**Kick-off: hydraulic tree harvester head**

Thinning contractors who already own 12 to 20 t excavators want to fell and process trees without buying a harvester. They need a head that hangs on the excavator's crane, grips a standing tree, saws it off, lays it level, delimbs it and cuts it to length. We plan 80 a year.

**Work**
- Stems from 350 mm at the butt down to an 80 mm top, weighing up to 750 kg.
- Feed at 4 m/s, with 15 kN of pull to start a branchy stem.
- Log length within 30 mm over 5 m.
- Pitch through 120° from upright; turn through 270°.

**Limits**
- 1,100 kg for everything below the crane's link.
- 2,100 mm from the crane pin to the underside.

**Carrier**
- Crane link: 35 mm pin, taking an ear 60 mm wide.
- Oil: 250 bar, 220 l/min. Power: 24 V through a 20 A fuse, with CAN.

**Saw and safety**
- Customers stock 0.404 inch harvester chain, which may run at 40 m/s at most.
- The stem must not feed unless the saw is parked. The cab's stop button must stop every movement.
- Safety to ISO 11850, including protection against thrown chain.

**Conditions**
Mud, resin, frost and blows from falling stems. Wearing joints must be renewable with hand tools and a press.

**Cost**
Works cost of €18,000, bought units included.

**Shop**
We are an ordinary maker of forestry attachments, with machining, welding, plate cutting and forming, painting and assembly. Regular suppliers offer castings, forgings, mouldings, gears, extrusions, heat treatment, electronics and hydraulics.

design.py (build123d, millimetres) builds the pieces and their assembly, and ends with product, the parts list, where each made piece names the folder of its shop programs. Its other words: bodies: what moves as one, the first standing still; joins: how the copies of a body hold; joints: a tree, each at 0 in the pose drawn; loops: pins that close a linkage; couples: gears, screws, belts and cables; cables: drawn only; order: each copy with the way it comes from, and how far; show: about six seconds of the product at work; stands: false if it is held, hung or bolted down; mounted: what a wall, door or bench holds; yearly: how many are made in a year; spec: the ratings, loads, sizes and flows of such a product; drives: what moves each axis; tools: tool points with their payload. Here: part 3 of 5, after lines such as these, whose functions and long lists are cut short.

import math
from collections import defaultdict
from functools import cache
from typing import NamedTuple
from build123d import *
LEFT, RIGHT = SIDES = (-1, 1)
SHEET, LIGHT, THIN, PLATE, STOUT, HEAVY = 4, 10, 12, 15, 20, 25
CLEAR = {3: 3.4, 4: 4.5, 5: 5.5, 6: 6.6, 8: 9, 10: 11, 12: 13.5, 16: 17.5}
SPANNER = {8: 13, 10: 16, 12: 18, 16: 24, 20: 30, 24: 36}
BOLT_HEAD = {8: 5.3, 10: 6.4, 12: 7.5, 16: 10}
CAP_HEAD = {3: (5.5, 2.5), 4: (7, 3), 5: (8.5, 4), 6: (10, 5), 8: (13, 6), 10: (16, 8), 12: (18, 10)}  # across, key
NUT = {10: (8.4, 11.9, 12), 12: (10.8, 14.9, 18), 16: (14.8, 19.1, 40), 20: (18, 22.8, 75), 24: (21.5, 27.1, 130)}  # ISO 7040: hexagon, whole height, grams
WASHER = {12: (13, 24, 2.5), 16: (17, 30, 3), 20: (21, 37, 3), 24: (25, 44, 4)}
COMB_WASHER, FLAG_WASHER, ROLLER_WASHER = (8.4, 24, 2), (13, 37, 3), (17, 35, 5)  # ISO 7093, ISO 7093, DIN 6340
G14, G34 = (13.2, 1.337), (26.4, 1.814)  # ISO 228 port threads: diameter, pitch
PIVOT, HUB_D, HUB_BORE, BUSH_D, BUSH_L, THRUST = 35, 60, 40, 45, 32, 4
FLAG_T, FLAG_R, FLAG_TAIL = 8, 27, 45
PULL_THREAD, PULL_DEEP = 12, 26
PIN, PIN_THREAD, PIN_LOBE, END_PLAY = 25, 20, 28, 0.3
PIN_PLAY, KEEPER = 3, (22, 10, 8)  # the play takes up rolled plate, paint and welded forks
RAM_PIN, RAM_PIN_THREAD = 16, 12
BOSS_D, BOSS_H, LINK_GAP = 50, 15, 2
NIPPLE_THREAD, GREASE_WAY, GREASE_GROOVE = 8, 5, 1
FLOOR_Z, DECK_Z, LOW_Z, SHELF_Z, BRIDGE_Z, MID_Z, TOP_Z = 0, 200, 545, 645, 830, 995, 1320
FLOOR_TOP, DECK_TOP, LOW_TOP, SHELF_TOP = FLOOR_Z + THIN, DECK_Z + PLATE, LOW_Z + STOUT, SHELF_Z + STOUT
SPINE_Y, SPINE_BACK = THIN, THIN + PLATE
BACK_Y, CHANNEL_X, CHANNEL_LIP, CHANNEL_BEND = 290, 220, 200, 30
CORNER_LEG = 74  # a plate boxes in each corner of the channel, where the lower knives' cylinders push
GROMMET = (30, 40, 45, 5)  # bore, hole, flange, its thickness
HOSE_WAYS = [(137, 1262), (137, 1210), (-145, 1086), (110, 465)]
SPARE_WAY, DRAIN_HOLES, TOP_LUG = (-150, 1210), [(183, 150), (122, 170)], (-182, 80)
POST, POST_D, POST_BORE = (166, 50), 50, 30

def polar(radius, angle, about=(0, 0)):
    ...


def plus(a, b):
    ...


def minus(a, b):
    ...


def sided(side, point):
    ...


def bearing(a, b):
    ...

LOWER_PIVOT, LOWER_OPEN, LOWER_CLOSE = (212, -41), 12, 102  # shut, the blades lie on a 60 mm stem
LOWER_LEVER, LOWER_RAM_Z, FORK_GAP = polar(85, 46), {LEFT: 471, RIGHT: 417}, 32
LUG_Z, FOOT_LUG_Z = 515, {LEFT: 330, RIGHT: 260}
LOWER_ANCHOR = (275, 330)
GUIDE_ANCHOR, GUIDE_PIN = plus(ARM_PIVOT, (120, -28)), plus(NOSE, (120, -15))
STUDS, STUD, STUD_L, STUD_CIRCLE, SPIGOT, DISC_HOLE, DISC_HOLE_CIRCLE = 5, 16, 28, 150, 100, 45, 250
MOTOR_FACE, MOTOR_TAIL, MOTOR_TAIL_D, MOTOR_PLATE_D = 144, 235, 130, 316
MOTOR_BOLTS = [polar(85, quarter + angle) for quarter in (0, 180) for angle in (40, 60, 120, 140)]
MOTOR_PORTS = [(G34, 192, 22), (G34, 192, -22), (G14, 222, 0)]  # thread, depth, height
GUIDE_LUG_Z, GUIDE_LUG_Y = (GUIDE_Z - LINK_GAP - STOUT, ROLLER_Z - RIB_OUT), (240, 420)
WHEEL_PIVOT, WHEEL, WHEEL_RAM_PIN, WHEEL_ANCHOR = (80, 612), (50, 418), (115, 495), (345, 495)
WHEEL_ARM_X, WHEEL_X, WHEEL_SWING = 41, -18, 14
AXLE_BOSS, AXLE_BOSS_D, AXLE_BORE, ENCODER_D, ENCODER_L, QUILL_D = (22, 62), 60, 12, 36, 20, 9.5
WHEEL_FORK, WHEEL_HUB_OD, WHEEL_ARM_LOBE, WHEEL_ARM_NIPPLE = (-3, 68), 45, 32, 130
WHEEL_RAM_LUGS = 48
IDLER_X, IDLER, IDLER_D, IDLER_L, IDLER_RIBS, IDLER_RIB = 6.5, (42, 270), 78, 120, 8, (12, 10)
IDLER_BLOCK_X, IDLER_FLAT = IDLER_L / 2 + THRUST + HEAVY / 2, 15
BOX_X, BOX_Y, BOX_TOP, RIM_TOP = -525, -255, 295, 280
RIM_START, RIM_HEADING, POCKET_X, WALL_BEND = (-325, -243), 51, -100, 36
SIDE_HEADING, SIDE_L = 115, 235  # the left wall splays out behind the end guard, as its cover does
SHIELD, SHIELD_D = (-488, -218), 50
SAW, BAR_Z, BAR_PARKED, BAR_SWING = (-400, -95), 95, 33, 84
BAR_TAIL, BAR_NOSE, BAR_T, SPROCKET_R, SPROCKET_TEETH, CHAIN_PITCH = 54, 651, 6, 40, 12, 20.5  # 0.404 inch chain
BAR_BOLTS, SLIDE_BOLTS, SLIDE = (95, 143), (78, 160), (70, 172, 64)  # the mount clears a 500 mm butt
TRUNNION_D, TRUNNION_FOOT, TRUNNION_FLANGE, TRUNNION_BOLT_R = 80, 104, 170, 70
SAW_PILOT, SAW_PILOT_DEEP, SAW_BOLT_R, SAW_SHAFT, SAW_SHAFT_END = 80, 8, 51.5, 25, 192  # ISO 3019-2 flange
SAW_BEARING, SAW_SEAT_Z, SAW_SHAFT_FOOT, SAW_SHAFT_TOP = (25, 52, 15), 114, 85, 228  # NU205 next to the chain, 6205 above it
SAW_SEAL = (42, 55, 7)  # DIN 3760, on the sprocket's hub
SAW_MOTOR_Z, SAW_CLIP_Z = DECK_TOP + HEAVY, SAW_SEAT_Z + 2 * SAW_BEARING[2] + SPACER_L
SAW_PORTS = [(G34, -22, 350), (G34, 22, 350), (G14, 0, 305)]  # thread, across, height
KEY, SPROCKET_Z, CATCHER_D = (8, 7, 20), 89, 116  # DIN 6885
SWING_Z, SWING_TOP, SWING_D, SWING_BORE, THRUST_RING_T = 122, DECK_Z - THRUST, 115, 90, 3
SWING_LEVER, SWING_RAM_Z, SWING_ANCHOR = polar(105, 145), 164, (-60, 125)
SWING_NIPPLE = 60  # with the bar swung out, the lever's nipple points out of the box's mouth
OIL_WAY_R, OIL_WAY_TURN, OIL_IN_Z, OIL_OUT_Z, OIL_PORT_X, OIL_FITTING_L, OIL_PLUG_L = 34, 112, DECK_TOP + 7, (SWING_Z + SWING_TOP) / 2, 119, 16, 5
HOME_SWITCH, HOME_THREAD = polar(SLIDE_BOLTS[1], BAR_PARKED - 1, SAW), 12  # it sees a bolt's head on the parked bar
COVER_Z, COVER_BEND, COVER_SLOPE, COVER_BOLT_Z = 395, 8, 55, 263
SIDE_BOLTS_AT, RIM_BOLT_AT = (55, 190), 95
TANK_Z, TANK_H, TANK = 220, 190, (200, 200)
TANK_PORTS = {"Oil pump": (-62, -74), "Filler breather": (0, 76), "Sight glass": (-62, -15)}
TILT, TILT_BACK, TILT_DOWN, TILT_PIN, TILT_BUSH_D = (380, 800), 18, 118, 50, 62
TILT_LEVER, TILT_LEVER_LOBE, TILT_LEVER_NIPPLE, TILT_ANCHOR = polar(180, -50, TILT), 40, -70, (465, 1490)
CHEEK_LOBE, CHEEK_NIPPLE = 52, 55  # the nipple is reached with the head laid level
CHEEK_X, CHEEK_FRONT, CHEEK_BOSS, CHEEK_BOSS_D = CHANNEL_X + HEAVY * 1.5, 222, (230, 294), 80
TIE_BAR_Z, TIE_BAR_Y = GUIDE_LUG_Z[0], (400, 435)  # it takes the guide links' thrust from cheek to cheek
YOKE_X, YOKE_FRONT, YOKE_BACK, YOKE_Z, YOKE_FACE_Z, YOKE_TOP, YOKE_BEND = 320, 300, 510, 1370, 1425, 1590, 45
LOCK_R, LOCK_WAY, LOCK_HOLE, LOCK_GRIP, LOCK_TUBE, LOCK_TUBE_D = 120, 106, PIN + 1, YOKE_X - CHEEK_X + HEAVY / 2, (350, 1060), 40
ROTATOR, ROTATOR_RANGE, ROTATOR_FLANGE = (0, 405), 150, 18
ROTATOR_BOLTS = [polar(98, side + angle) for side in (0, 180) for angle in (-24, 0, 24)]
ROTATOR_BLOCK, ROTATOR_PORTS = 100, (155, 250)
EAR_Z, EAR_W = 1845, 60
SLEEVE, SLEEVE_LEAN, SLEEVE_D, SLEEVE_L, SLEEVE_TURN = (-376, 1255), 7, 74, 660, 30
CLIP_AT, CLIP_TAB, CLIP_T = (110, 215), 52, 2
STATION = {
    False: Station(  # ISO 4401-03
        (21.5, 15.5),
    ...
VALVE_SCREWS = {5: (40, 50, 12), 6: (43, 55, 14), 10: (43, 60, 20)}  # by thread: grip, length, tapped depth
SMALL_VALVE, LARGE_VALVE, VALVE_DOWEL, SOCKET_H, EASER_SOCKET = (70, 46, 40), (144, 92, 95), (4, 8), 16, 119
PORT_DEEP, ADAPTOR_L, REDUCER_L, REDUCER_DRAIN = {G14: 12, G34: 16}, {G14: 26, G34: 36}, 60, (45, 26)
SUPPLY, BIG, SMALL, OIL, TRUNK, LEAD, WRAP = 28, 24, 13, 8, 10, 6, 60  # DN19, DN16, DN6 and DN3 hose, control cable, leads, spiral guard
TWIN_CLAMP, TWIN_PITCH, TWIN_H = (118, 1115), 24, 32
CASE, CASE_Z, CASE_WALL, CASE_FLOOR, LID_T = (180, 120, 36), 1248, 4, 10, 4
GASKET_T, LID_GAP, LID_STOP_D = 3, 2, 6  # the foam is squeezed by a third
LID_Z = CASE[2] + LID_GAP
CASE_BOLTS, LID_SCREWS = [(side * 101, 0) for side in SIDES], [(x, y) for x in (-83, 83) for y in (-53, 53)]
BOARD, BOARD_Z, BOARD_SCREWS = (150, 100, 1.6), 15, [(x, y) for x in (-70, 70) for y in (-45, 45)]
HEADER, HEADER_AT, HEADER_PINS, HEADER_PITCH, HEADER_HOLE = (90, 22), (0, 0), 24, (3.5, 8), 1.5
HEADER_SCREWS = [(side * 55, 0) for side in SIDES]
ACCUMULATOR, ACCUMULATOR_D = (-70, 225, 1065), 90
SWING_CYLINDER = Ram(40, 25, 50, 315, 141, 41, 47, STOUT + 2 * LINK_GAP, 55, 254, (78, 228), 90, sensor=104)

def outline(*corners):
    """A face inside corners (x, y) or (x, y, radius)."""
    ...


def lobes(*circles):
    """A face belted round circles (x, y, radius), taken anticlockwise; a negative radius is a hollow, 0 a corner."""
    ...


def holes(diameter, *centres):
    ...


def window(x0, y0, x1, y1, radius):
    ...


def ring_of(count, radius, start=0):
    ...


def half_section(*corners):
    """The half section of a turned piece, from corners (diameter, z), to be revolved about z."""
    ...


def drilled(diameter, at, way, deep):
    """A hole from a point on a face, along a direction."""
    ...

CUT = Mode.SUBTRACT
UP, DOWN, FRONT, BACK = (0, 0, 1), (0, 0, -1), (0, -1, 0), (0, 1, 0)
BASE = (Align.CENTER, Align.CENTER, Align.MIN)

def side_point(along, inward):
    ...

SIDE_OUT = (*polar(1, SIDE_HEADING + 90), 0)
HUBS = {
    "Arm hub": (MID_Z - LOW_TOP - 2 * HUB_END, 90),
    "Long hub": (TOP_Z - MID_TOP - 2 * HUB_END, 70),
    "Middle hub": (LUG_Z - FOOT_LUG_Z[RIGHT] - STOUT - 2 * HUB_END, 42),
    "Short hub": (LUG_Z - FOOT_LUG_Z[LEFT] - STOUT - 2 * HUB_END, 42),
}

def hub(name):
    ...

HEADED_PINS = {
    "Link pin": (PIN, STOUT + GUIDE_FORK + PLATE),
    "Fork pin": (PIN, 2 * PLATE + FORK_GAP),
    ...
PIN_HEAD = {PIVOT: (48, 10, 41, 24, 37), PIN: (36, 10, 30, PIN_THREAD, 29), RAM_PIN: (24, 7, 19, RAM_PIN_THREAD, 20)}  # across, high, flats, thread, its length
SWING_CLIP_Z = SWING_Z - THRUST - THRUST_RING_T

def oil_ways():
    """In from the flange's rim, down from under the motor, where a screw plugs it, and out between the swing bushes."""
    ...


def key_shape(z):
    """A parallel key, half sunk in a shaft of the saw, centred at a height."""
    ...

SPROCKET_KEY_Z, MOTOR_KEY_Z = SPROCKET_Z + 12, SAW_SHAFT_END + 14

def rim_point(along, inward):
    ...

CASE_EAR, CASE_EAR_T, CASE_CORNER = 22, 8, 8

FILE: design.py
def make_controller_lid():
    with BuildPart() as lid:
        with BuildSketch():
            RectangleRounded(*CASE[:2], CASE_CORNER)
            with Locations(HEADER_AT):
                RectangleRounded(HEADER[0] + 0.6, HEADER[1] + 0.6, 4, mode=CUT)
            add(holes(CLEAR[4], *LID_SCREWS) + holes(CLEAR[3], *HEADER_SCREWS), mode=CUT)
        extrude(amount=LID_T)
    return lid.part


def make_lid_gasket():
    """Closed-cell foam, drawn at its free thickness; it seals on the case's rim and on the header's flange, and round each screw."""
    with BuildPart() as gasket:
        with BuildSketch():
            RectangleRounded(*CASE[:2], CASE_CORNER)
            with Locations(HEADER_AT):
                RectangleRounded(HEADER[0] + 0.6, HEADER[1] + 0.6, 4, mode=CUT)
            add(holes(LID_STOP_D + 0.4, *LID_SCREWS, *HEADER_SCREWS), mode=CUT)
        extrude(amount=GASKET_T)
    return gasket.part


def make_valve_board():
    with BuildPart() as board:
        with BuildSketch():
            Rectangle(*BOARD[:2])
            add(holes(3.2, *BOARD_SCREWS), mode=CUT)
            with GridLocations(*HEADER_PITCH, HEADER_PINS, 2):
                Circle(HEADER_HOLE / 2, mode=CUT)
        extrude(amount=BOARD[2])
    return board.part


# Bought units


def hexagon(across, z0, z1):
    with BuildPart() as piece:
        with BuildSketch(Plane.XY.offset(z0)):
            RegularPolygon(across / 2, 6, major_radius=False)
        extrude(amount=z1 - z0)
    return piece.part


def port_stub(at, way):
    """A cylinder's port with its hose adaptor."""
    return Plane(at, z_dir=way) * (hexagon(19, -4, 12) + Solid.make_cylinder(7, 22))


def port_way(ram):
    return (0, -math.sin(math.radians(ram.port_turn)), math.cos(math.radians(ram.port_turn)))


def on_barrel(ram, x, out=0):
    return Vector(x, 0, 0) + Vector(port_way(ram)) * (ram.tube / 2 + out)


def ram_eye(ram, pin, x, way, wide, fork):
    """An eye has its grease nipple, a fork a lug that keeps the pin's head from turning."""
    radius = min(pin - 1, 30) if pin > RAM_PIN else RAM_PIN
    with BuildPart() as eye:
        with Locations((x, 0, 0)):
            Cylinder(radius, wide)
            with Locations((way * ram.neck / 2, 0, 0)):
                Box(ram.neck, 1.5 * radius, wide if fork else min(wide, 0.7 * ram.tube))
            Hole(pin / 2 + 0.05)
            if fork:
                with Locations((way * (PIN_HEAD[pin][2] / 2 + END_PLAY + 4), 0, ram.head * wide / 2)):
                    Box(8, pin, 2 * (PIN_HEAD[pin][1] - 2))
                Box(2 * ram.neck - 14, 2 * radius, fork, mode=CUT)
        if not fork:
            add(drilled(NIPPLE_THREAD, (x - way * (radius - 1), 0, 0), (-way, 0, 0), 11))
    return eye.part


def cylinder_barrel(ram):
    """The base pin stands along z at the origin, and the rod points along x."""
    floor = ram.neck + 14
    with BuildPart() as barrel:
        add(drilled(ram.tube, (ram.neck, 0, 0), (1, 0, 0), ram.front - ram.neck))
        chamfer(barrel.edges().filter_by(GeomType.CIRCLE), 2.5)
        add([Plane.YZ.offset(x) * plain_ring(ram.tube - 2, ram.tube, 2) for x in (floor - 4, ram.front - 16)], mode=CUT)  # the seams of cap and gland
        add([port_stub(on_barrel(ram, x), port_way(ram)) for x in ram.ports])
        if ram.sensor:
            add(drilled(12, on_barrel(ram, ram.sensor, -2), port_way(ram), SOCKET_H + 2))
        add([drilled(ram.bore, (floor, 0, 0), (1, 0, 0), ram.stroke + 28), drilled(ram.rod + 0.1, (floor, 0, 0), (1, 0, 0), ram.closed)], mode=CUT)
        add(ram_eye(ram, ram.base_pin, 0, 1, ram.base_wide, 0))
    return barrel.part


def cylinder_rod(ram):
    floor = ram.neck + 14
    with BuildPart() as rod:
        add([drilled(ram.bore - 0.1, (floor, 0, 0), (1, 0, 0), 28), drilled(ram.rod, (floor, 0, 0), (1, 0, 0), ram.closed - ram.neck - floor + 1)])
        add(ram_eye(ram, ram.rod_pin, ram.closed, -1, ram.rod_wide, ram.fork))
    return rod.part


def make_feed_motor_case():
    with BuildPart() as case:
        revolve(half_section((80.2, 36), (140, 36), (160, 66), (208, 70), (216, 76), (216, MOTOR_FACE), (MOTOR_TAIL_D, MOTOR_FACE), (MOTOR_TAIL_D, MOTOR_TAIL - 4), (MOTOR_TAIL_D - 8, MOTOR_TAIL), (0, MOTOR_TAIL), (0, 120), (120.2, 120), (120.2, 80), (80.2, 80)), Axis.Z)
        with Locations((MOTOR_TAIL_D / 2, 0, MOTOR_TAIL)):  # the flat for the ports
            Box(30, MOTOR_TAIL_D, 64, align=(Align.CENTER, Align.CENTER, Align.MAX), mode=CUT)
        add([drilled(12, (*p, MOTOR_FACE), DOWN, 26) for p in MOTOR_BOLTS], mode=CUT)
        add([drilled(thread[0], (MOTOR_TAIL_D / 2 - 15, y, z), (-1, 0, 0), PORT_DEEP[thread]) for thread, z, y in MOTOR_PORTS], mode=CUT)
    return case.part


def make_feed_motor_hub():
    dish = [(0, 14), (10, 14), (13, 6), (30, 6), (34, 9), (78, 9), (88, 1), (SPIGOT - 3, 1), (SPIGOT - 0.1, 2.5)]
    with BuildPart() as hub:
        revolve(half_section(*dish, (SPIGOT - 0.1, PLATE), (186, PLATE), (186, 35), (80, 35), (80, 80.1), (120, 80.1), (120, 119.8), (0, 119.8)), Axis.Z)
        add([drilled(STUD, (*p, PLATE), DOWN, PLATE + STUD_L) for p in ring_of(STUDS, STUD_CIRCLE / 2)])
    return hub.part


def make_saw_motor_case():
    z = SAW_MOTOR_Z
    with BuildPart() as case:
        revolve(half_section((25.2, z - SAW_PILOT_DEEP + 1), (SAW_PILOT - 0.1, z - SAW_PILOT_DEEP + 1), (SAW_PILOT - 0.1, z + 75), (0, z + 75), (0, z + 40), (40.2, z + 40), (40.2, z + 20), (25.2, z + 20)), Axis.Z)
        with BuildSketch(Plane.XY.offset(z)):
            RectangleRounded(96, 96, 12)
            add(holes(CLEAR[8], *ring_of(4, SAW_BOLT_R, 45)) + holes(SAW_PILOT - 1, (0, 0)), mode=CUT)
        extrude(amount=THIN)
        with BuildSketch(Plane.XY.offset(z + 52)):
            add(outline((-42, 42), (-42, -42, 32), (42, -42, 32), (42, 42)))
        extrude(amount=92)
        add([drilled(thread[0], (x, 42, high), FRONT, PORT_DEEP[thread]) for thread, x, high in SAW_PORTS], mode=CUT)
    return case.part


def make_saw_motor_shaft():
    with BuildPart() as shaft:
        add([drilled(SAW_SHAFT - 0.02, (0, 0, SAW_SHAFT_END), UP, SAW_MOTOR_Z + 39.9 - SAW_SHAFT_END), drilled(40, (0, 0, SAW_MOTOR_Z + 20.1), UP, 19.8), key_shape(MOTOR_KEY_Z)])
    return shaft.part


def make_saw_sprocket():
    with BuildPart() as sprocket:
        revolve(half_section((SAW_SHAFT, SPROCKET_Z), (2 * SPROCKET_R, SPROCKET_Z), (2 * SPROCKET_R, SPROCKET_Z + 12), (42, SPROCKET_Z + 12), (42, SAW_SEAT_Z - 2), (33, SAW_SEAT_Z - 2), (33, SAW_SEAT_Z), (SAW_SHAFT, SAW_SEAT_Z)), Axis.Z)
        with Locations((0, 0, BAR_Z)):
            with PolarLocations(SPROCKET_R, SPROCKET_TEETH):  # the rim's pockets for the drive links
                Box(16, 12, 2.4, mode=CUT)
        with Locations((0, 0, SPROCKET_Z)):
            Box(SAW_SHAFT / 2 + 3.3, KEY[0], 2 * HEAVY, align=(Align.MIN, Align.CENTER, Align.MIN), mode=CUT)
    return sprocket.part


def make_saw_bar():
    """Its slot is open at the tail: it slides out when the clamp is slackened, and the clamp's bolts stay in."""
    half = SPROCKET_R - 0.1
    with BuildPart() as bar:
        with BuildSketch(Plane.XY.offset(BAR_Z)):
            add(outline((BAR_TAIL, -half, 8), (BAR_NOSE + half - 3, -half, half - 1), (BAR_NOSE + half - 3, half, half - 1), (BAR_TAIL, half, 8)))
            add(window(0, -6.5, BAR_BOLTS[1] + 18, 6.5, 6), mode=CUT)
        extrude(amount=BAR_T / 2, both=True)
        with Locations((BAR_NOSE, 0, BAR_Z)):
            Cylinder(SPROCKET_R + 2, 2.2, mode=CUT)
            Cylinder(15, BAR_T)
    return bar.part


def make_nose_sprocket():
    with BuildPart() as sprocket:
        with Locations((BAR_NOSE, 0, BAR_Z)):
            Cylinder(SPROCKET_R, 2)
            Hole(15.05)
    return sprocket.part


def make_saw_chain():
    straight = [Location((x, side * SPROCKET_R, BAR_Z), (0, 0, 90 * side)) for side in SIDES for x in range(15, BAR_NOSE, round(2 * CHAIN_PITCH))]
    ends = [Location((*polar(SPROCKET_R, way + turn, (x, 0)), BAR_Z), (0, 0, way + turn)) for x, way in ((0, 180), (BAR_NOSE, 0)) for turn in (-55, 0, 55)]
    with BuildPart() as chain:
        with BuildSketch(Plane.XY.offset(BAR_Z)):
            add(lobes((0, 0, SPROCKET_R + 7), (BAR_NOSE, 0, SPROCKET_R + 7)))
            add(lobes((0, 0, SPROCKET_R), (BAR_NOSE, 0, SPROCKET_R)), mode=CUT)
        extrude(amount=2.5, both=True)
        cutter = Solid.extrude(Pos(0, 0, -4) * outline((3, -9), (9, -9), (9, -4), (13, -5), (10, 9), (3, 9)), (0, 0, 8))
        add([place * cutter for place in straight + ends])
    return chain.part


SLIDE_Z = BAR_Z + BAR_T / 2


def make_chain_tensioner():
    near, far, wide = SLIDE
    with BuildPart() as slide:
        extrude(Pos(0, 0, SLIDE_Z) * window(near - 4, -wide / 2, far, wide / 2, 6), amount=SWING_Z - SLIDE_Z, dir=UP)
        add(drilled(12, (OIL_PORT_X, 0, SWING_Z), UP, SHEET))
        add([drilled(12, (x, 0, SLIDE_Z), UP, 20) for x in BAR_BOLTS] + [drilled(10, (x, 0, SWING_Z), DOWN, 18) for x in SLIDE_BOLTS], mode=CUT)
    return slide.part


def make_rotator_body():
    """Two rings on tie bolts round the vane chamber, about z = 0 on the yoke; the ear takes the crane's link."""
    with BuildPart() as body:
        revolve(half_section((90.2, 54), (132, 54), (150, 68), (180, 74), (196, 77), (196, 105), (156, 105), (156, 158), (192, 158), (192, 196), (150, 210), (0, 210), (0, 150), (124.2, 150), (124.2, 105), (90.2, 105)), Axis.Z)
        add([drilled(12, (*p, 105), UP, 53) for p in ring_of(10, 88, 18)] + [Pos(*p) * hexagon(18, 196, 210) for p in ring_of(10, 84, 18)])
        with BuildSketch(Plane.XZ):
            add(lobes((-55, 208, 0), (55, 208, 0), (0, EAR_Z - YOKE_TOP, 42)))
            add(holes(PIVOT, (0, EAR_Z - YOKE_TOP)), mode=CUT)
        extrude(amount=EAR_W / 2, both=True)
        with Locations((15 - ROTATOR_BLOCK, 0, 140)):  # the port block
            Box(30, 90, 130, align=BASE)
        add([port_stub((-ROTATOR_BLOCK, y, z), (-1, 0, 0)) for y in (-28, 28) for z in ROTATOR_PORTS])
    return body.part


def make_rotator_shaft():
    with BuildPart() as shaft:
        revolve(half_section((0, 0), (228, 0), (228, ROTATOR_FLANGE), (160, ROTATOR_FLANGE), (140, 53.8), (90, 53.8), (90, 105), (124, 105), (124, 149.8), (0, 149.8)), Axis.Z)
        add([drilled(CLEAR[16], (*p, 0), UP, ROTATOR_FLANGE) for p in ROTATOR_BOLTS], mode=CUT)
        add([drilled(22, (*polar(56, turn), 38), (*polar(1, turn), 0), 26) for turn in (-125, -90, -55)], mode=CUT)  # through ports
    return shaft.part


def make_hose_sleeve():
    turns = [(d, z + SLEEVE_TURN * k) for k in range(SLEEVE_L // SLEEVE_TURN) for d, z in ((SLEEVE_D - 8, 0), (SLEEVE_D, 4), (SLEEVE_D, SLEEVE_TURN - 4))]
    with BuildPart() as guard:
        revolve(half_section((SLEEVE_D - 12, 0), *turns, (SLEEVE_D - 8, SLEEVE_L), (SLEEVE_D - 12, SLEEVE_L)), Axis.Z)
    return guard.part


def make_sleeve_clip():
    outer = SLEEVE_D / 2 + CLIP_T
    with BuildPart() as clip:
        with BuildSketch():
            Circle(outer)
            add(outline((0, -outer), (CLIP_TAB + 10, -outer), (CLIP_TAB + 10, 2 * CLIP_T - outer), (0, 2 * CLIP_T - outer)))
            Circle(SLEEVE_D / 2, mode=CUT)
        extrude(amount=10, both=True)
        add(drilled(CLEAR[8], (CLIP_TAB, -outer, 0), BACK, 2 * CLIP_T), mode=CUT)
    return clip.part


def screw_places(large):
    """A valve's screws as it sees them: thread and place."""
    station = STATION[large]
    return [(d, (x - station.middle[0], station.middle[1] - y)) for d, places in station.screws.items() for x, y in places]


def solenoid_body(sides=SIDES, screws=True):
    """A size 03 valve's body on z = 0, with a coil at one end or both."""
    long, wide, high = SMALL_VALVE
    with BuildPart() as body:
        Box(long, wide, high, align=BASE)
        add([drilled(d, (0, 0, high / 2), (side, 0, 0), long / 2 + out) for side in sides for d, out in ((high - 2, 62), (22, 74))])
        if screws:
            add([drilled(CLEAR[d], (*point, 0), UP, high) for d, point in screw_places(False)], mode=CUT)
    return body.part


def solenoid_valve(screws=True):
    """On top are one socket and the two screws that set its pressures."""
    high = SMALL_VALVE[2]
    with BuildPart() as valve:
        add([solenoid_body(screws=screws), drilled(16, (0, 0, high), UP, SOCKET_H)])
        add([Pos(side * 26, 0) * hexagon(10, high, high + 12) for side in SIDES])
    return valve.part


def make_small_valve():
    return solenoid_valve()


def make_arm_valve():
    return solenoid_valve()


def make_tilt_valve():
    return solenoid_valve()


def sandwich_plate(across, out):
    """A plate under a size 03 valve, with a cartridge in each end."""
    long, wide, high = SMALL_VALVE
    with BuildPart() as plate:
        Box(long, wide, high, align=BASE)
        add([Plane((side * long / 2, 0, high / 2), z_dir=(side, 0, 0)) * hexagon(across, 0, out) for side in SIDES])
        add([drilled(CLEAR[d], (*point, 0), UP, high) for d, point in screw_places(False)], mode=CUT)
    return plate.part


def make_arm_relief_valve():
    return sandwich_plate(24, 30)


def make_arm_check_valve():
    return sandwich_plate(22, 6)


def make_knife_pressure_valve():
    """A sandwich plate under a knife valve; its socket stands clear of that one's coil."""
    high = SMALL_VALVE[2]
    with BuildPart() as valve:
        add([solenoid_body([RIGHT]), drilled(26, (SMALL_VALVE[0] / 2, 0, high / 2), (1, 0, 0), EASER_SOCKET + 8 - SMALL_VALVE[0] / 2)])
        add(drilled(12, (EASER_SOCKET, 0, high / 2), UP, high / 2 + SOCKET_H))
    return valve.part


def make_large_valve():
    """The main stage, with an end cap over each end of its spool, and the pilot valve on top."""
    (long, wide, high), foot = LARGE_VALVE, VALVE_SCREWS[10][0]
    with BuildPart() as valve:
        Box(long, wide, foot, align=BASE)
        Box(long, SMALL_VALVE[1] + 4, high, align=BASE)
        add([drilled(50, (-long / 2 - 45, 0, foot), (1, 0, 0), long + 90), Pos(0, 0, high) * solenoid_valve(screws=False)])
        add([drilled(CLEAR[d], (*point, 0), UP, foot) for d, point in screw_places(True)], mode=CUT)
    return valve.part


def hose_adaptor(thread, long=None):
    across, deep, long = (32 if thread == G34 else 19), PORT_DEEP[thread] - 2, long or ADAPTOR_L[thread]
    with BuildPart() as adaptor:
        add([drilled(thread[0], (0, 0, -deep), UP, deep + long), hexagon(across, 0, 8), hexagon(across, 12, long)])
        Hole(8.5 if thread == G34 else 3.3)
    return adaptor.part


def make_reducing_valve():
    """What the stem pushes back out of the wheel's ram leaves by the side port."""
    along, out = REDUCER_DRAIN
    with BuildPart() as valve:
        add([hose_adaptor(G14, REDUCER_L), Plane((0, 0, along), z_dir=(1, 0, 0)) * hexagon(14, 7, out)])
    return valve.part


def make_filler_breather():
    with BuildPart() as filler:
        add([drilled(G34[0], (0, 0, -10), UP, 10), hexagon(32, 0, 10), drilled(42, (0, 0, 10), UP, 22)])
    return filler.part


def make_cable_gland():
    with BuildPart() as gland:
        revolve(half_section((0, -8), (16, -8), (16, 0), (15.2, 0), (15.2, 5.5), (21.2, 5.5), (21.2, 20), (15.2, 25), (0, 25)), Axis.Z)
        add(hexagon(19, 0, 3.5))
        Hole(5.15)
    return gland.part


def make_port_plug():
    with BuildPart() as plug:
        add([drilled(G34[0], (0, 0, -10), UP, 10), hexagon(32, 0, 10)])
    return plug.part


def make_sight_glass():
    with BuildPart() as glass:
        add(make_port_plug())
        add(drilled(22, (0, 0, 10), DOWN, 2), mode=CUT)
    return glass.part


def make_oil_fitting():
    with BuildPart() as fitting:
        add([drilled(NIPPLE_THREAD, (0, 0, -7), UP, 7 + OIL_FITTING_L), hexagon(11, 0, 5)])
        Hole(2)
    return fitting.part


def make_oil_way_plug():
    with BuildPart() as screw:
        add(drilled(NIPPLE_THREAD, (0, 0, 0), DOWN, OIL_PLUG_L))
        add(hexagon(4, -3, 0), mode=CUT)
    return screw.part


def make_spindle_seal():
    shaft, seat, wide = SAW_SEAL
    with BuildPart() as seal:
        revolve(half_section((shaft + 1, 0), (seat, 0), (seat, wide), (seat - 3, wide), (seat - 3, 1.5), (shaft + 4, 1.5), (shaft + 4, wide - 1), (shaft + 1, wide - 1), (shaft, wide - 2)), Axis.Z)
    return seal.part


def make_grommet():
    bore, hole, flange, lip = GROMMET
    with BuildPart() as grommet:
        revolve(half_section((bore, -lip, 2), (flange, -lip, 2), (flange, 0), (hole, 0), (hole, LIGHT), (flange, LIGHT), (flange, LIGHT + lip, 2), (bore, LIGHT + lip, 2)), Axis.Z)
    return grommet.part


def make_twin_clamp():
    with BuildPart() as clamp:
        Box(2 * TWIN_PITCH + 4, 30, TWIN_H + SMALL, align=BASE)
        Hole(CLEAR[8] / 2)
        add([drilled(SMALL, (side * TWIN_PITCH / 2, -15, TWIN_H), BACK, 30) for side in SIDES], mode=CUT)
    return clamp.part


def make_lock_pin():
    d, tip = PIN - 0.1, -LOCK_GRIP - 16
    balls = [(d, -LOCK_GRIP - 7), (LOCK_HOLE + 1.2, -LOCK_GRIP - 3.5), (d, -LOCK_GRIP)]
    with BuildPart() as pin:
        revolve(half_section((0, tip), (d - 6, tip), (d, tip + 5), *balls, (d, 0), (36, 0), (36, 5), (24, 10), (24, 24), (36, 30), (36, 36), (14, 36), (14, 42), (0, 42)), Axis.Z)
    return pin.part


def make_oil_pump():
    with BuildPart() as pump:
        add([drilled(G34[0], (0, 0, -10), UP, 10), hexagon(36, 0, 14), drilled(44, (0, 0, 14), UP, 56), drilled(10, (0, 0, -TANK_H), UP, TANK_H)])
    return pump.part


def make_accumulator():
    with BuildPart() as vessel:
        revolve(half_section((0, -32), (30, -32), (30, 0), (50, 0), (ACCUMULATOR_D, 12, 30), (ACCUMULATOR_D, 112, 36), (0, 112)), Axis.Z)
    return vessel.part


def make_accumulator_nut():
    with BuildPart() as nut:
        add(hexagon(46, 0, 15))
        Hole(15)
    return nut.part


def make_length_encoder():
    with BuildPart() as encoder:
        add([drilled(ENCODER_D, (0, 0, 0), UP, ENCODER_L), drilled(12, (0, 0, ENCODER_L), UP, 18)])
    return encoder.part


HOME_TIP = SWING_Z + PLATE + BOLT_HEAD[10] + 2  # half its sensing range, set by its thread and nut


def make_home_switch():
    with BuildPart() as switch:
        add([drilled(HOME_THREAD, (0, 0, HOME_TIP - DECK_TOP), UP, DECK_TOP - HOME_TIP + 14), hexagon(17, 0, 4)])
    return switch.part


HEADER_Z = BOARD_Z + BOARD[2]
HEADER_H, PLUG_H = LID_Z + LID_T + 14 - HEADER_Z, 20


def make_board_header():
    """Its flange is screwed up against the lid's gasket."""
    flange = CASE[2] - HEADER_Z
    with BuildPart() as header:
        with BuildSketch():
            RectangleRounded(*HEADER, 4)
        extrude(amount=HEADER_H)
        with BuildSketch(Plane.XY.offset(flange)):
            RectangleRounded(2 * HEADER_SCREWS[1][0] + 14, HEADER[1] + 8, 6)
        extrude(amount=-2)
        add([drilled(d, (*p, flange), way, long) for p in HEADER_SCREWS for d, way, long in ((LID_STOP_D, UP, LID_GAP), (9, DOWN, 8))])
        add([drilled(3, (*p, flange + LID_GAP), DOWN, 8) for p in HEADER_SCREWS], mode=CUT)
        with Locations((0, 0, HEADER_H - 12)):
            Box(HEADER[0] - 6, HEADER[1] - 6, 12, align=BASE, mode=CUT)
            Hole(2, 12)  # for the plug's jackscrew
    return header.part


def make_loom_plug():
    with BuildPart() as plug:
        Box(HEADER[0] - 6.2, HEADER[1] - 6.2, 11.8, align=(Align.CENTER, Align.CENTER, Align.MAX))
        Box(HEADER[0] + 8, HEADER[1] + 8, PLUG_H, align=BASE)
        Hole(CLEAR[4] / 2)
    return plug.part


def make_board_spacer():
    with BuildPart() as spacer:
        Cylinder(3, BOARD_Z - CASE_FLOOR, align=BASE)
        Hole(1.6)
    return spacer.part


def make_lid_stop():
    return plain_ring(4.2, LID_STOP_D, LID_GAP)


# Standard parts


@cache
def hex_bolt(d, long):
    with BuildPart() as bolt:
        add([hexagon(SPANNER[d], 0, BOLT_HEAD[d]), drilled(d, (0, 0, 0), DOWN, long)])
    return bolt.part


@cache
def cap_screw(d, long):
    across, key = CAP_HEAD[d]
    with BuildPart() as screw:
        add([drilled(across, (0, 0, 0), UP, d), drilled(d, (0, 0, 0), DOWN, long)])
        add(hexagon(key, 0.45 * d, d), mode=CUT)
    return screw.part


@cache
def lock_nut(d):
    high, whole, _ = NUT[d]
    with BuildPart() as nut:
        add(plain_nut(d))
        with Locations((0, 0, high)):
            Cone(0.47 * SPANNER[d], 0.4 * SPANNER[d], whole - high, align=BASE)
        Hole(d / 2)
    return nut.part


def plain_nut(d):
    with BuildPart() as nut:
        add(hexagon(SPANNER[d], 0, NUT[d][0]))
        Hole(d / 2)
    return nut.part


def button_screw(d, long):
    across, high = 1.75 * d, 0.55 * d
    with BuildPart() as screw:
        revolve(half_section((0, -long), (d, -long), (d, 0), (across, 0), (across - 4, high, 7), (0, high)), Axis.Z)
        add(hexagon(0.6 * d, 0.4 * high, high), mode=CUT)
    return screw.part


def plain_ring(bore, outside, high):
    with BuildPart() as ring:
        Cylinder(outside / 2, high, align=BASE)
        Hole(bore / 2)
    return ring.part


def inner_ring(bore, outside, wide):
    return plain_ring(bore, bore + 0.32 * (outside - bore), wide)


def outer_ring(bore, outside, wide):
    """With the balls and seals, which stand back from its faces."""
    race, land = bore + 0.32 * (outside - bore) + 0.1, outside - 0.3 * (outside - bore)
    with BuildPart() as ring:
        revolve(half_section((race, 0.3), (land, 0.3), (land, 0), (outside, 0), (outside, wide), (land, wide), (land, wide - 0.3), (race, wide - 0.3)), Axis.Z)
    return ring.part


def shaft_circlip(groove, thick, lug, back, hole, wide, gap):
    """DIN 471: it sits on the groove's floor and thins towards its lugs."""
    inner, across = groove / 2, gap / 2 + wide / 2
    with BuildPart() as ring:
        with BuildSketch() as flat:
            with Locations((0, 0.2 * back)):
                Circle(inner + 0.8 * back)
            with Locations((-across, -0.6 * inner), (across, -0.6 * inner)):
                Rectangle(wide, inner + lug, align=(Align.CENTER, Align.MAX))
            Circle(inner + lug, mode=Mode.INTERSECT)
            Circle(inner, mode=CUT)
            Rectangle(gap, inner + 2 * lug, align=(Align.CENTER, Align.MAX), mode=CUT)
            fillet(flat.vertices(), 0.15 * back)
            down = math.sqrt((inner + lug - hole) ** 2 - across**2)
            with Locations((-across, -down), (across, -down)):
                Circle(hole / 2, mode=CUT)
        extrude(amount=thick)
    return ring.part

def bore_circlip(groove, thick, lug, back, hole, gap):
    """DIN 472"""
    outer = groove / 2
    reach, across = outer - lug + hole, gap / 2 + hole
    turn = math.asin(across / reach)
    with BuildPart() as ring:
        with BuildSketch() as flat:
            Circle(outer + back)
            with Locations((0, -0.2 * back)):
                Circle(outer - 0.8 * back, mode=CUT)
            with Locations(Location((0, 0, 0), (0, 0, math.degrees(turn)))):
                with Locations((-gap / 4, -outer)):
                    Rectangle(2 * hole + gap / 2, 2 * lug)
            mirror(about=Plane.YZ)
            Circle(outer, mode=Mode.INTERSECT)
            Rectangle(gap, 2 * outer, align=(Align.CENTER, Align.MAX), mode=CUT)
            fillet(flat.vertices(), 0.2 * back)
            with Locations(*[(side * across, -reach * math.cos(turn)) for side in SIDES]):
                Circle(hole / 2, mode=CUT)
        extrude(amount=thick)
    return ring.part


def make_grease_nipple():
    with BuildPart() as nipple:
        add(drilled(NIPPLE_THREAD, (0, 0, 0), DOWN, 5.5))
        chamfer(nipple.edges().group_by(Axis.Z)[0], 0.6)
        with BuildSketch():
            RegularPolygon(4.5, 6, major_radius=False, rotation=30)
        extrude(amount=3)
        revolve(half_section((0, 3), (6, 3), (4.9, 4.4), (4.9, 5.8), (6.5, 6.8), (6.5, 7.9), (3.2, 10.5), (0, 10.5)), Axis.Z)
        with Locations((0, 0, 10.5)):
            Cylinder(1, 1, mode=CUT)
            with Locations((0, 0, -0.9)):
                Sphere(0.9)  # the ball that closes it
        add(drilled(2.5, (0, 0, 3), DOWN, 8.5), mode=CUT)
    return nipple.part


def make_encoder_magnet():
    with BuildPart() as magnet:
        Cylinder(3, 3, align=BASE)
    return magnet.part


# Putting it together

PLACES, BODIES = defaultdict(list), defaultdict(list, rotator=[])
JOINS, JOINTS, LOOPS, DRIVES, ORDER, FASTENERS = [], [], [], [], [], {}
AWAY = 1500  # a move that takes a piece clear of the head
SIDE_NAME = {LEFT: "left", RIGHT: "right"}
FLIP = Rot(180, 0, 0)


def listed(vector):
    return [round(c, 4) for c in vector]


def at(point, z=0, turn=0):
    return Location((*point, z), (0, 0, turn))


def laid(side, point, z, thick, turn=0):
    """A plate at a point of the right side, or the same plate turned over on the left."""
    return at(point, z, turn) if side == RIGHT else Location((*sided(side, point), z + thick), (0, 180, 0)) * Rot(0, 0, turn)


def facing(point, way, x=None):
    return Plane(point, x_dir=x, z_dir=way).location


def out_of(place):
    return Plane(place).z_dir


def aside(place, lift, way):
    """The way of a piece that is lifted off its seat and then taken away sideways, straight or in several moves."""
    *first, last = way if isinstance(way, list) else [way]
    return [out_of(place) * lift, *first, Vector(last).normalized() * AWAY]


def coming(way):
    if isinstance(way, list):
        return {"path": [listed(move) for move in way]}
    return {"from": listed(Vector(way).normalized()), "travel": AWAY} if way else {}


def new_copy(piece, body, place):
    PLACES[piece].append(place)
    BODIES[body].append(f"{piece}-{len(PLACES[piece])}")
    return BODIES[body][-1]


def hinge(name, on, point, axis, span=None, moves=None, **more):
    JOINTS.append({"name": name, "type": "hinge", "on": on, "moves": moves or name, "at": listed(point), "axis": listed(axis), **({"range": span} if span else {}), **more})


def loop(a, b, point, axis=UP):
    LOOPS.append({"between": [a, b], "at": listed(point), "axis": listed(axis)})


def drive(joint, by, rated, peak, speed, brake=True):
    """A cylinder's rated and peak torque are those on its shortest and its longest lever."""
    # No joint has a brake of its own; its valve's closed spool (for the arms, their check valves) holds it, up to the port relief
    DRIVES.append({"joint": joint, "by": by, "rated": rated, "peak": peak, "speed": speed, "brake": brake})


class Bench:
    """A group of pieces that is built on its own. A way is a direction, or a list of moves from the piece's place outward."""

    def __init__(self, name, body=None):
        self.name, self.body, self.steps = name, body or name, []

    def step(self, copies, way):
        self.steps.append({"put": copies, **(coming(way) if self.steps else {})})
        return copies

    def put(self, piece, place, way=None, body=None, **joins):
        (name,) = self.step([new_copy(piece, body or self.body, place)], way or out_of(place))
        JOINS.extend([name, other, kind] for kind, others in joins.items() for other in others)
        return name

    def unit(self, way, *parts):
        """The fixed and the moving part of something bought, each as (piece, body, place)."""
        return self.step([new_copy(*part) for part in parts], way)

    def fit(self, group, way):
        ORDER.append({"group": group.name, "steps": group.steps})
        self.step([f"@{group.name}"], way)

    def fasten(self, kind, d, long, place, way=None, body=None):
        size = f"M{d}x{long}" if long else f"M{d}"
        standard = {"Bolt": "ISO4017", "Cap screw": "ISO4762", "Button screw": "ISO7380", "Nut": "ISO4032", "Washer": "ISO7089"}[kind]
        FASTENERS[f"{kind} {size}"] = {"bought": f"{standard} {size}"}
        return self.put(f"{kind} {size}", place, way, body)

    def bolt(self, d, long, place, then=None, body=None, kind="Bolt"):
        # Bolts are class 10.9; those in tapped holes go in with thread-locking compound, which is listed as no join
        return self.fasten(kind, d, long, place, then and aside(place, long + 1, then), body)

    def nut(self, d, seat, lift=0, then=None, body=None):
        way = then and aside(seat, lift, then)
        self.fasten("Washer", d, None, seat, way, body)
        self.put(f"Lock nut M{d}", seat * Pos(0, 0, WASHER[d][2]), way, body)

    def bushes(self, piece, hub, place, long, then=None):
        for end in (place * Pos(0, 0, long), place * FLIP):
            self.put(piece, end, then and aside(end, BUSH_L, then), press=[hub])

    def line_hub(self, piece, hub, place):
        """Bushes and grease nipple go into a hub once its weldment is painted; the shims are stuck on with grease."""
        long, nipple = HUBS[piece]
        self.bushes("Pivot bush", hub, place, long)
        for end in (place * Pos(0, 0, long), place * FLIP):
            self.put("Pivot shims", end * Pos(0, 0, THRUST - END_PLAY))
        self.put("Grease nipple", place * facing((HUB_D / 2, 0, long - nipple), (1, 0, 0)))

    def line_eye(self, piece, plate, middle, thick, lobe, then=None):
        """An eye's bush, with its grease hole under the nipple."""
        seat = middle * Pos(0, 0, thick / 2)
        self.put(piece, seat, then and aside(seat, thick + 1, then), press=[plate])
        self.put("Grease nipple", middle * facing((lobe, 0, 0), (1, 0, 0)))

    def flagged_pin(self, piece, place, body=None, then=None):
        self.put(piece, place, body=body)
        self.put("Pin flag", place, then and aside(place, FLAG_T, then), body)
        self.bolt(8, 20, place * Pos(FLAG_TAIL, 0, FLAG_T), then, body)
        self.put("Flag washer", place * Pos(0, 0, FLAG_T), then and aside(place, 1, then), body)
        self.bolt(PULL_THREAD, 25, place * Pos(0, 0, FLAG_T + FLAG_WASHER[2]), then, body)

    def keeper(self, name, plate, point, z, out, towards, way=None):
        """Welds a keeper on a plate, beside the place of a headed pin and towards another point of the plan."""
        self.keeper_at(name, plate, facing((*point, z), out, (*minus(towards, point), 0)), PIN, way)

    def keeper_at(self, name, plate, seat, pin, way=None):
        """The same on any face: the seat's x points to the keeper."""
        PIN_SEATS[name] = seat * Rot(0, 0, -90)
        self.put("Pin keeper", PIN_SEATS[name] * Pos(0, PIN_HEAD[pin][2] / 2 + END_PLAY), way, weld=[plate])

    def headed_pin(self, piece, place, body=None, pin_then=None, nut_then=None):
        size, grip = HEADED_PINS[piece]
        thread, tail = PIN_HEAD[size][3:]
        self.put(piece, place, pin_then and aside(place, grip + PIN_PLAY + tail + 1, pin_then), body)
        self.nut(thread, place * Pos(0, 0, -grip - PIN_PLAY) * FLIP, tail + 1, nut_then, body)

    def cylinder(self, piece, ram, name, base, end, pin, on, pushes, way):
        """A cylinder that swings on one body and pushes another."""
        along, out = (Vector(end) - Vector(base)).normalized(), math.dist(base, end) - ram.closed
        place = facing(base, pin, along)
        hinge(f"{name} barrel", on, base, pin)
        JOINTS.append({"name": f"{name} stroke", "type": "slide", "on": f"{name} barrel", "moves": f"{name} rod", "at": listed(base), "axis": listed(along), "range": listed((-out, ram.stroke - out))})
        loop(f"{name} rod", pushes, end, pin)
        for port, x, high in zip(("sensor", "cap", "gland"), (ram.sensor, *ram.ports), (SOCKET_H, 22, 22)):
            PORTS[f"{name} {port}"] = (f"{name} barrel", place * facing(on_barrel(ram, x, high), port_way(ram)))
        return self.unit(way, (f"{piece} barrel", f"{name} barrel", place), (f"{piece} rod", f"{name} rod", place * Pos(out, 0, 0)))

    def adaptor(self, name, thread, place, body=None, then=None):
        self.put("Large adaptor" if thread == G34 else "Small adaptor", place, then and aside(place, PORT_DEEP[thread], then), body)
        PORTS[name] = (body or self.body, place * Pos(0, 0, ADAPTOR_L[thread]))


PORTS = {}  # where hoses and leads end: the body, and a place that faces out of the fitting
PIN_SEATS = {}  # the places of headed pins, each turned to its keeper
HERE = Location()
HEAD = Bench("head", "frame")


def weld_frame():
    """All welds are MAG fillets, laid in a jig; the knives' ribs are stitched to their blades."""
    # The pivots are line-bored in the finished weldment
    put, bosses = HEAD.put, []
    channel = put("Back channel", Pos(0, 0, DECK_TOP))
    deck = put("Deck", Pos(0, 0, DECK_Z), DOWN, weld=[channel])
    wall = put("Pocket wall", Pos(0, 0, DECK_TOP), FRONT, weld=[deck, channel])
    put("Pin boss", at(SWING_ANCHOR, DECK_Z - BOSS_H), DOWN, weld=[deck])
    posts, corners, cheeks = [], [], []
    for side in SIDES:
        posts.append(put("Post", at(sided(side, POST), DECK_TOP), weld=[deck]))
        for z in (FOOT_LUG_Z[side], LUG_Z):
            put("Knife lug", laid(side, LOWER_PIVOT, z, STOUT), UP, weld=posts[-1:])
        middle = sided(side, (CHANNEL_X - LIGHT - CORNER_LEG / 2, BACK_Y - LIGHT - CORNER_LEG / 2))
        corners.append(put("Corner plate", at(middle, DECK_TOP, -side * 45), weld=[channel, deck]))
        put("Idler block", Pos(IDLER_X + side * IDLER_BLOCK_X, 0, 0), weld=[deck])
    lower = put("Lower plate", Pos(0, 0, LOW_Z), weld=[channel, wall, *posts, *corners])
    lugs = [put("Wheel lug", Pos(x + side * PLATE / 2, 0, 0), weld=[lower]) for side, x in zip(SIDES, WHEEL_FORK)]
    HEAD.keeper_at("measuring arm", lugs[0], facing((WHEEL_FORK[0] - PLATE, *WHEEL_PIVOT), (-1, 0, 0), DOWN), PIN)
    put("Shelf", Pos(0, 0, SHELF_Z), weld=[channel])
    put("Bridge", Pos(0, 0, BRIDGE_Z), weld=[channel])
    middle = put("Middle plate", Pos(0, 0, MID_Z), weld=[channel])
    put("Accumulator bracket", Pos(ACCUMULATOR[0], 0, 0), weld=[middle])
    for side in SIDES:
        out = (side, 0, 0)
        strip = put("Cheek strip", laid(side, (CHANNEL_X, CHEEK_FRONT), (LOW_TOP + MID_Z) / 2, 0), out, weld=[channel])
        cheek = put("Tilt cheek", Plane.YZ.offset(side * CHEEK_X).location, out, weld=[strip, lower, middle])
        place = facing((side * CHEEK_BOSS[0], *TILT), out, (0, *polar(1, CHEEK_NIPPLE)))
        bosses.append((put("Cheek boss", place, weld=[cheek]), place))
        cheeks.append(cheek)
        for z in GUIDE_LUG_Z:
            lug = put("Guide lug", laid(side, (0, 0), z, STOUT), out, weld=[cheek])
        HEAD.keeper(f"guide anchor {side}", lug, sided(side, GUIDE_ANCHOR), z + STOUT, UP, sided(side, (CHEEK_X, BACK_Y)))
        for z in (LOWER_RAM_Z[side] + FORK_GAP / 2, LOWER_RAM_Z[side] - FORK_GAP / 2 - PLATE):
            lug = put("Anchor lug", laid(side, (0, 0), z, PLATE), (side, 1, 0), weld=[channel])
        HEAD.keeper(f"lower anchor {side}", lug, sided(side, LOWER_ANCHOR), z, DOWN, sided(side, (CHANNEL_X, BACK_Y)))
        lug = put("Ram lug", Pos(WHEEL_ARM_X + side * (WHEEL_RAM_LUGS + THIN) / 2, 0, 0), BACK, weld=[channel])
    HEAD.keeper_at("wheel ram", lug, facing((WHEEL_ARM_X + WHEEL_RAM_LUGS / 2 + THIN, *WHEEL_ANCHOR), (1, 0, 0), FRONT), RAM_PIN)
    put("Tie bar", Pos(0, 0, TIE_BAR_Z), BACK, weld=cheeks)
    spine = put("Spine", Pos(0, SPINE_Y, 0), FRONT, weld=[lower, middle])
    put("Wear plate", HERE, FRONT, weld=[spine])
    top = put("Top plate", Pos(0, 0, TOP_Z), weld=[channel, spine])
    put("Top lug", at(TOP_LUG, TOP_Z), FRONT, weld=[top])
    tank, centre = Bench("oil tank", "frame"), (0, BACK_Y + TANK[1] / 2)
    tube = tank.put("Tank tube", at(centre, TANK_Z + LIGHT), weld=[channel])
    tank.put("Tank floor", at(centre, TANK_Z), DOWN, weld=[tube])
    tank.put("Tank top", at(centre, TANK_Z + LIGHT + TANK_H), weld=[tube])
    fittings = {piece: at(plus(centre, point), TANK_Z + 2 * LIGHT + TANK_H) for piece, point in TANK_PORTS.items()}
    HEAD.fit(tank, BACK)
    back = put("Box back", Pos(0, 0, FLOOR_TOP), DOWN, weld=[deck])
    bar = put("Chain shot bar", at(SHIELD, FLOOR_TOP), DOWN, weld=[deck])
    floor = put("Box floor", Pos(0, 0, FLOOR_Z), DOWN, weld=[back, bar])
    side_wall = put("Box side", at(side_point(0, 0), 0, SIDE_HEADING - 90), SIDE_OUT, weld=[deck, floor])
    put("End guard", Pos(0, BOX_Y, 0), FRONT, weld=[deck, floor, side_wall])
    for boss, place in bosses:  # the frame is painted first
        HEAD.bushes("Tilt bush", boss, place, CHEEK_BOSS[1] - CHEEK_BOSS[0], BACK)
        put("Grease nipple", place * facing((CHEEK_LOBE, 0, CHEEK_X - CHEEK_BOSS[0]), (1, 0, 0)))
        put("Tilt shims", place * Pos(0, 0, CHEEK_BOSS[1] - CHEEK_BOSS[0] + THRUST - END_PLAY))
    for side, cheek in zip(SIDES, cheeks):  # the flange faces inward, and keeps the rod's fork off the tilt leg
        HEAD.line_eye("Clevis bush", cheek, facing((side * CHEEK_X, *TILT_LEVER), (-side, 0, 0), (0, *polar(1, TILT_LEVER_NIPPLE))), HEAVY, TILT_LEVER_LOBE, BACK)
    for x, z in HOSE_WAYS:
        put("Grommet", facing((x, BACK_Y - LIGHT, z), BACK))
    for piece, place in fittings.items():
        put(piece, place)
    pump = fittings["Oil pump"]
    PORTS["oil pump"], PORTS["pump coil"] = ("frame", pump * facing((-22, 0, 30), (-1, 0, 0))), ("frame", pump * Pos(0, 0, 70))


def fit_saw():
    mouth, parked, centre = (*polar(1, -30), 0), at(SAW, 0, BAR_PARKED), at(SAW)
    swing = Bench("saw bar")
    hub = swing.put("Swing hub", parked * Pos(0, 0, SWING_Z))
    swing.put("Bar holder", parked * Pos(0, 0, SWING_Z), weld=[hub])
    plate = swing.put("Swing lever", at(SAW, SWING_RAM_Z - STOUT / 2), weld=[hub])
    swing.bushes("Swing bush", hub, at(SAW, SWING_Z), SWING_TOP - SWING_Z)
    lever = plus(SAW, SWING_LEVER)
    swing.line_eye("Tie bush", plate, facing((*lever, SWING_RAM_Z), DOWN, (*polar(1, SWING_NIPPLE), 0)), STOUT, PIN_LOBE)
    oil_out = parked * facing((SWING_D / 2, 0, OIL_OUT_Z), (1, 0, 0))
    swing.put("Chain tensioner", parked, DOWN)
    for x in SLIDE_BOLTS:
        swing.bolt(10, 30, parked * Pos(x, 0, SWING_Z + PLATE))
    swing.put("Oil fitting", oil_out)
    swing.unit(DOWN, ("Saw bar", "saw bar", parked), ("Nose sprocket", "nose sprocket", parked))
    clamp = parked * Pos(0, 0, BAR_Z - BAR_T / 2 - THIN)
    swing.put("Bar clamp", clamp, DOWN)
    for x in BAR_BOLTS:
        swing.bolt(12, 35, clamp * Pos(x, 0, 0) * FLIP)
    hinge("bar swing", "frame", (*SAW, BAR_Z), DOWN, [0, BAR_SWING], "saw bar")
    by = HEAD.cylinder("Swing cylinder", SWING_CYLINDER, "swing", (*SWING_ANCHOR, SWING_RAM_Z), (*lever, SWING_RAM_Z), UP, "frame", "saw bar", mouth)
    HEAD.headed_pin("Swing pin", at(SWING_ANCHOR, SWING_RAM_Z - SWING_CYLINDER.base_wide / 2) * FLIP, pin_then=mouth, nut_then=[(65, 0, 0), FRONT])
    HEAD.fit(swing, [(0, -STOUT, 0), Vector(mouth) * AWAY])
    HEAD.headed_pin("Swing rod pin", at(lever, SWING_RAM_Z + SWING_CYLINDER.rod_wide / 2, bearing(lever, SWING_ANCHOR) - 90), "swing rod", nut_then=[(0, 0, -65), mouth])
    drive("bar swing", by, 290, 480, 60)  # at 60 bar

    spindle, wide = Bench("saw spindle", "frame"), SAW_BEARING[2]
    housing = spindle.put("Saw housing", centre)
    (inlet, inward, *_), (plug, *_), _ = oil_ways()
    spindle.put("Oil way plug", centre * Pos(plug))
    spindle.put("Spindle seal", at(SAW, TRUNNION_FOOT), DOWN, press=[housing])
    for piece, z in (("Saw roller bearing", SAW_SEAT_Z), ("Saw bearing", SAW_CLIP_Z - wide)):
        spindle.unit(UP, (f"{piece} outer ring", "frame", at(SAW, z)), (f"{piece} inner ring", "sprocket", at(SAW, z)))
        if z == SAW_SEAT_Z:
            spindle.put("Bearing spacer", at(SAW, z + wide), body="sprocket")
            spindle.put("Saw spacer", at(SAW, z + wide))
    spindle.put("Bore circlip", at(SAW, SAW_CLIP_Z), snap=[housing])
    spindle.put("Saw shaft", centre, body="sprocket")
    spindle.put("Sprocket key", centre, [(5, 0, 0), (0, 0, -AWAY)], "sprocket")
    drive("sprocket", spindle.unit(UP, ("Saw motor case", "frame", centre), ("Saw motor shaft", "sprocket", centre)), 55, 70, 9750 * 6)
    for point in ring_of(4, SAW_BOLT_R, 45):
        spindle.bolt(8, 25, centre * at(point, SAW_MOTOR_Z + THIN), (*point, 0))
    HEAD.fit(spindle, UP)
    for point in ring_of(4, TRUNNION_BOLT_R):
        HEAD.bolt(12, 40, centre * at(point, SAW_MOTOR_Z))
    oil_in = centre * facing(inlet, -Vector(inward), UP) * Rot(0, 0, 30)
    HEAD.put("Oil fitting", oil_in)
    under = lambda drop: [(0, 0, -drop), Vector(mouth) * AWAY]
    HEAD.put("Thrust ring", at(SAW, SWING_CLIP_Z), under(55))
    HEAD.put("Housing circlip", at(SAW, SWING_CLIP_Z - 2.5), under(55))
    HEAD.put("Saw sprocket", centre, under(45), "sprocket")
    HEAD.steps.append({"put": [new_copy("Saw chain", "saw bar", parked)], "in_place": "wound"})
    HEAD.put("Chain catcher", centre, under(25), "sprocket")
    HEAD.bolt(10, 30, at(SAW, SPROCKET_Z - STOUT) * FLIP, body="sprocket")
    hinge("sprocket", "frame", (*SAW, BAR_Z), DOWN)  # the chain's cutting side runs towards the sprocket
    hinge("nose sprocket", "saw bar", (*polar(BAR_NOSE, BAR_PARKED, SAW), BAR_Z), DOWN)
    for k, (thread, x, z) in enumerate(SAW_PORTS):
        HEAD.adaptor(f"saw motor {k}", thread, centre * facing((x, 42, z), BACK))
    HEAD.put("Home switch", at(HOME_SWITCH, DECK_TOP), [(0, 0, 75), (0, AWAY, 0)])
    PORTS["home switch"], PORTS["chain oil"] = ("frame", at(HOME_SWITCH, DECK_TOP + 14)), ("saw bar", parked * Pos(OIL_PORT_X, 0, SWING_Z + SHEET))
    PORTS["oil in"], PORTS["oil out"] = ("frame", oil_in * Pos(0, 0, OIL_FITTING_L)), ("saw bar", oil_out * Pos(0, 0, OIL_FITTING_L))

    HEAD.put("Saw cover", Pos(0, 0, COVER_Z - SHEET), [(0, 0, 141), (-AWAY, 0, 0)])
    for along in SIDE_BOLTS_AT:
        HEAD.bolt(10, 16, facing((*side_point(along, -SHEET), COVER_BOLT_Z), SIDE_OUT))
    rim = facing((*rim_point(RIM_BOLT_AT, 0), COVER_BOLT_Z), (*polar(1, RIM_HEADING - 90), 0))
    inside = rim * Pos(0, 0, -THIN - SHEET) * FLIP
    HEAD.bolt(10, 35, rim, kind="Button screw")
    HEAD.put("Lock nut M10", inside, aside(inside, 20, BACK))
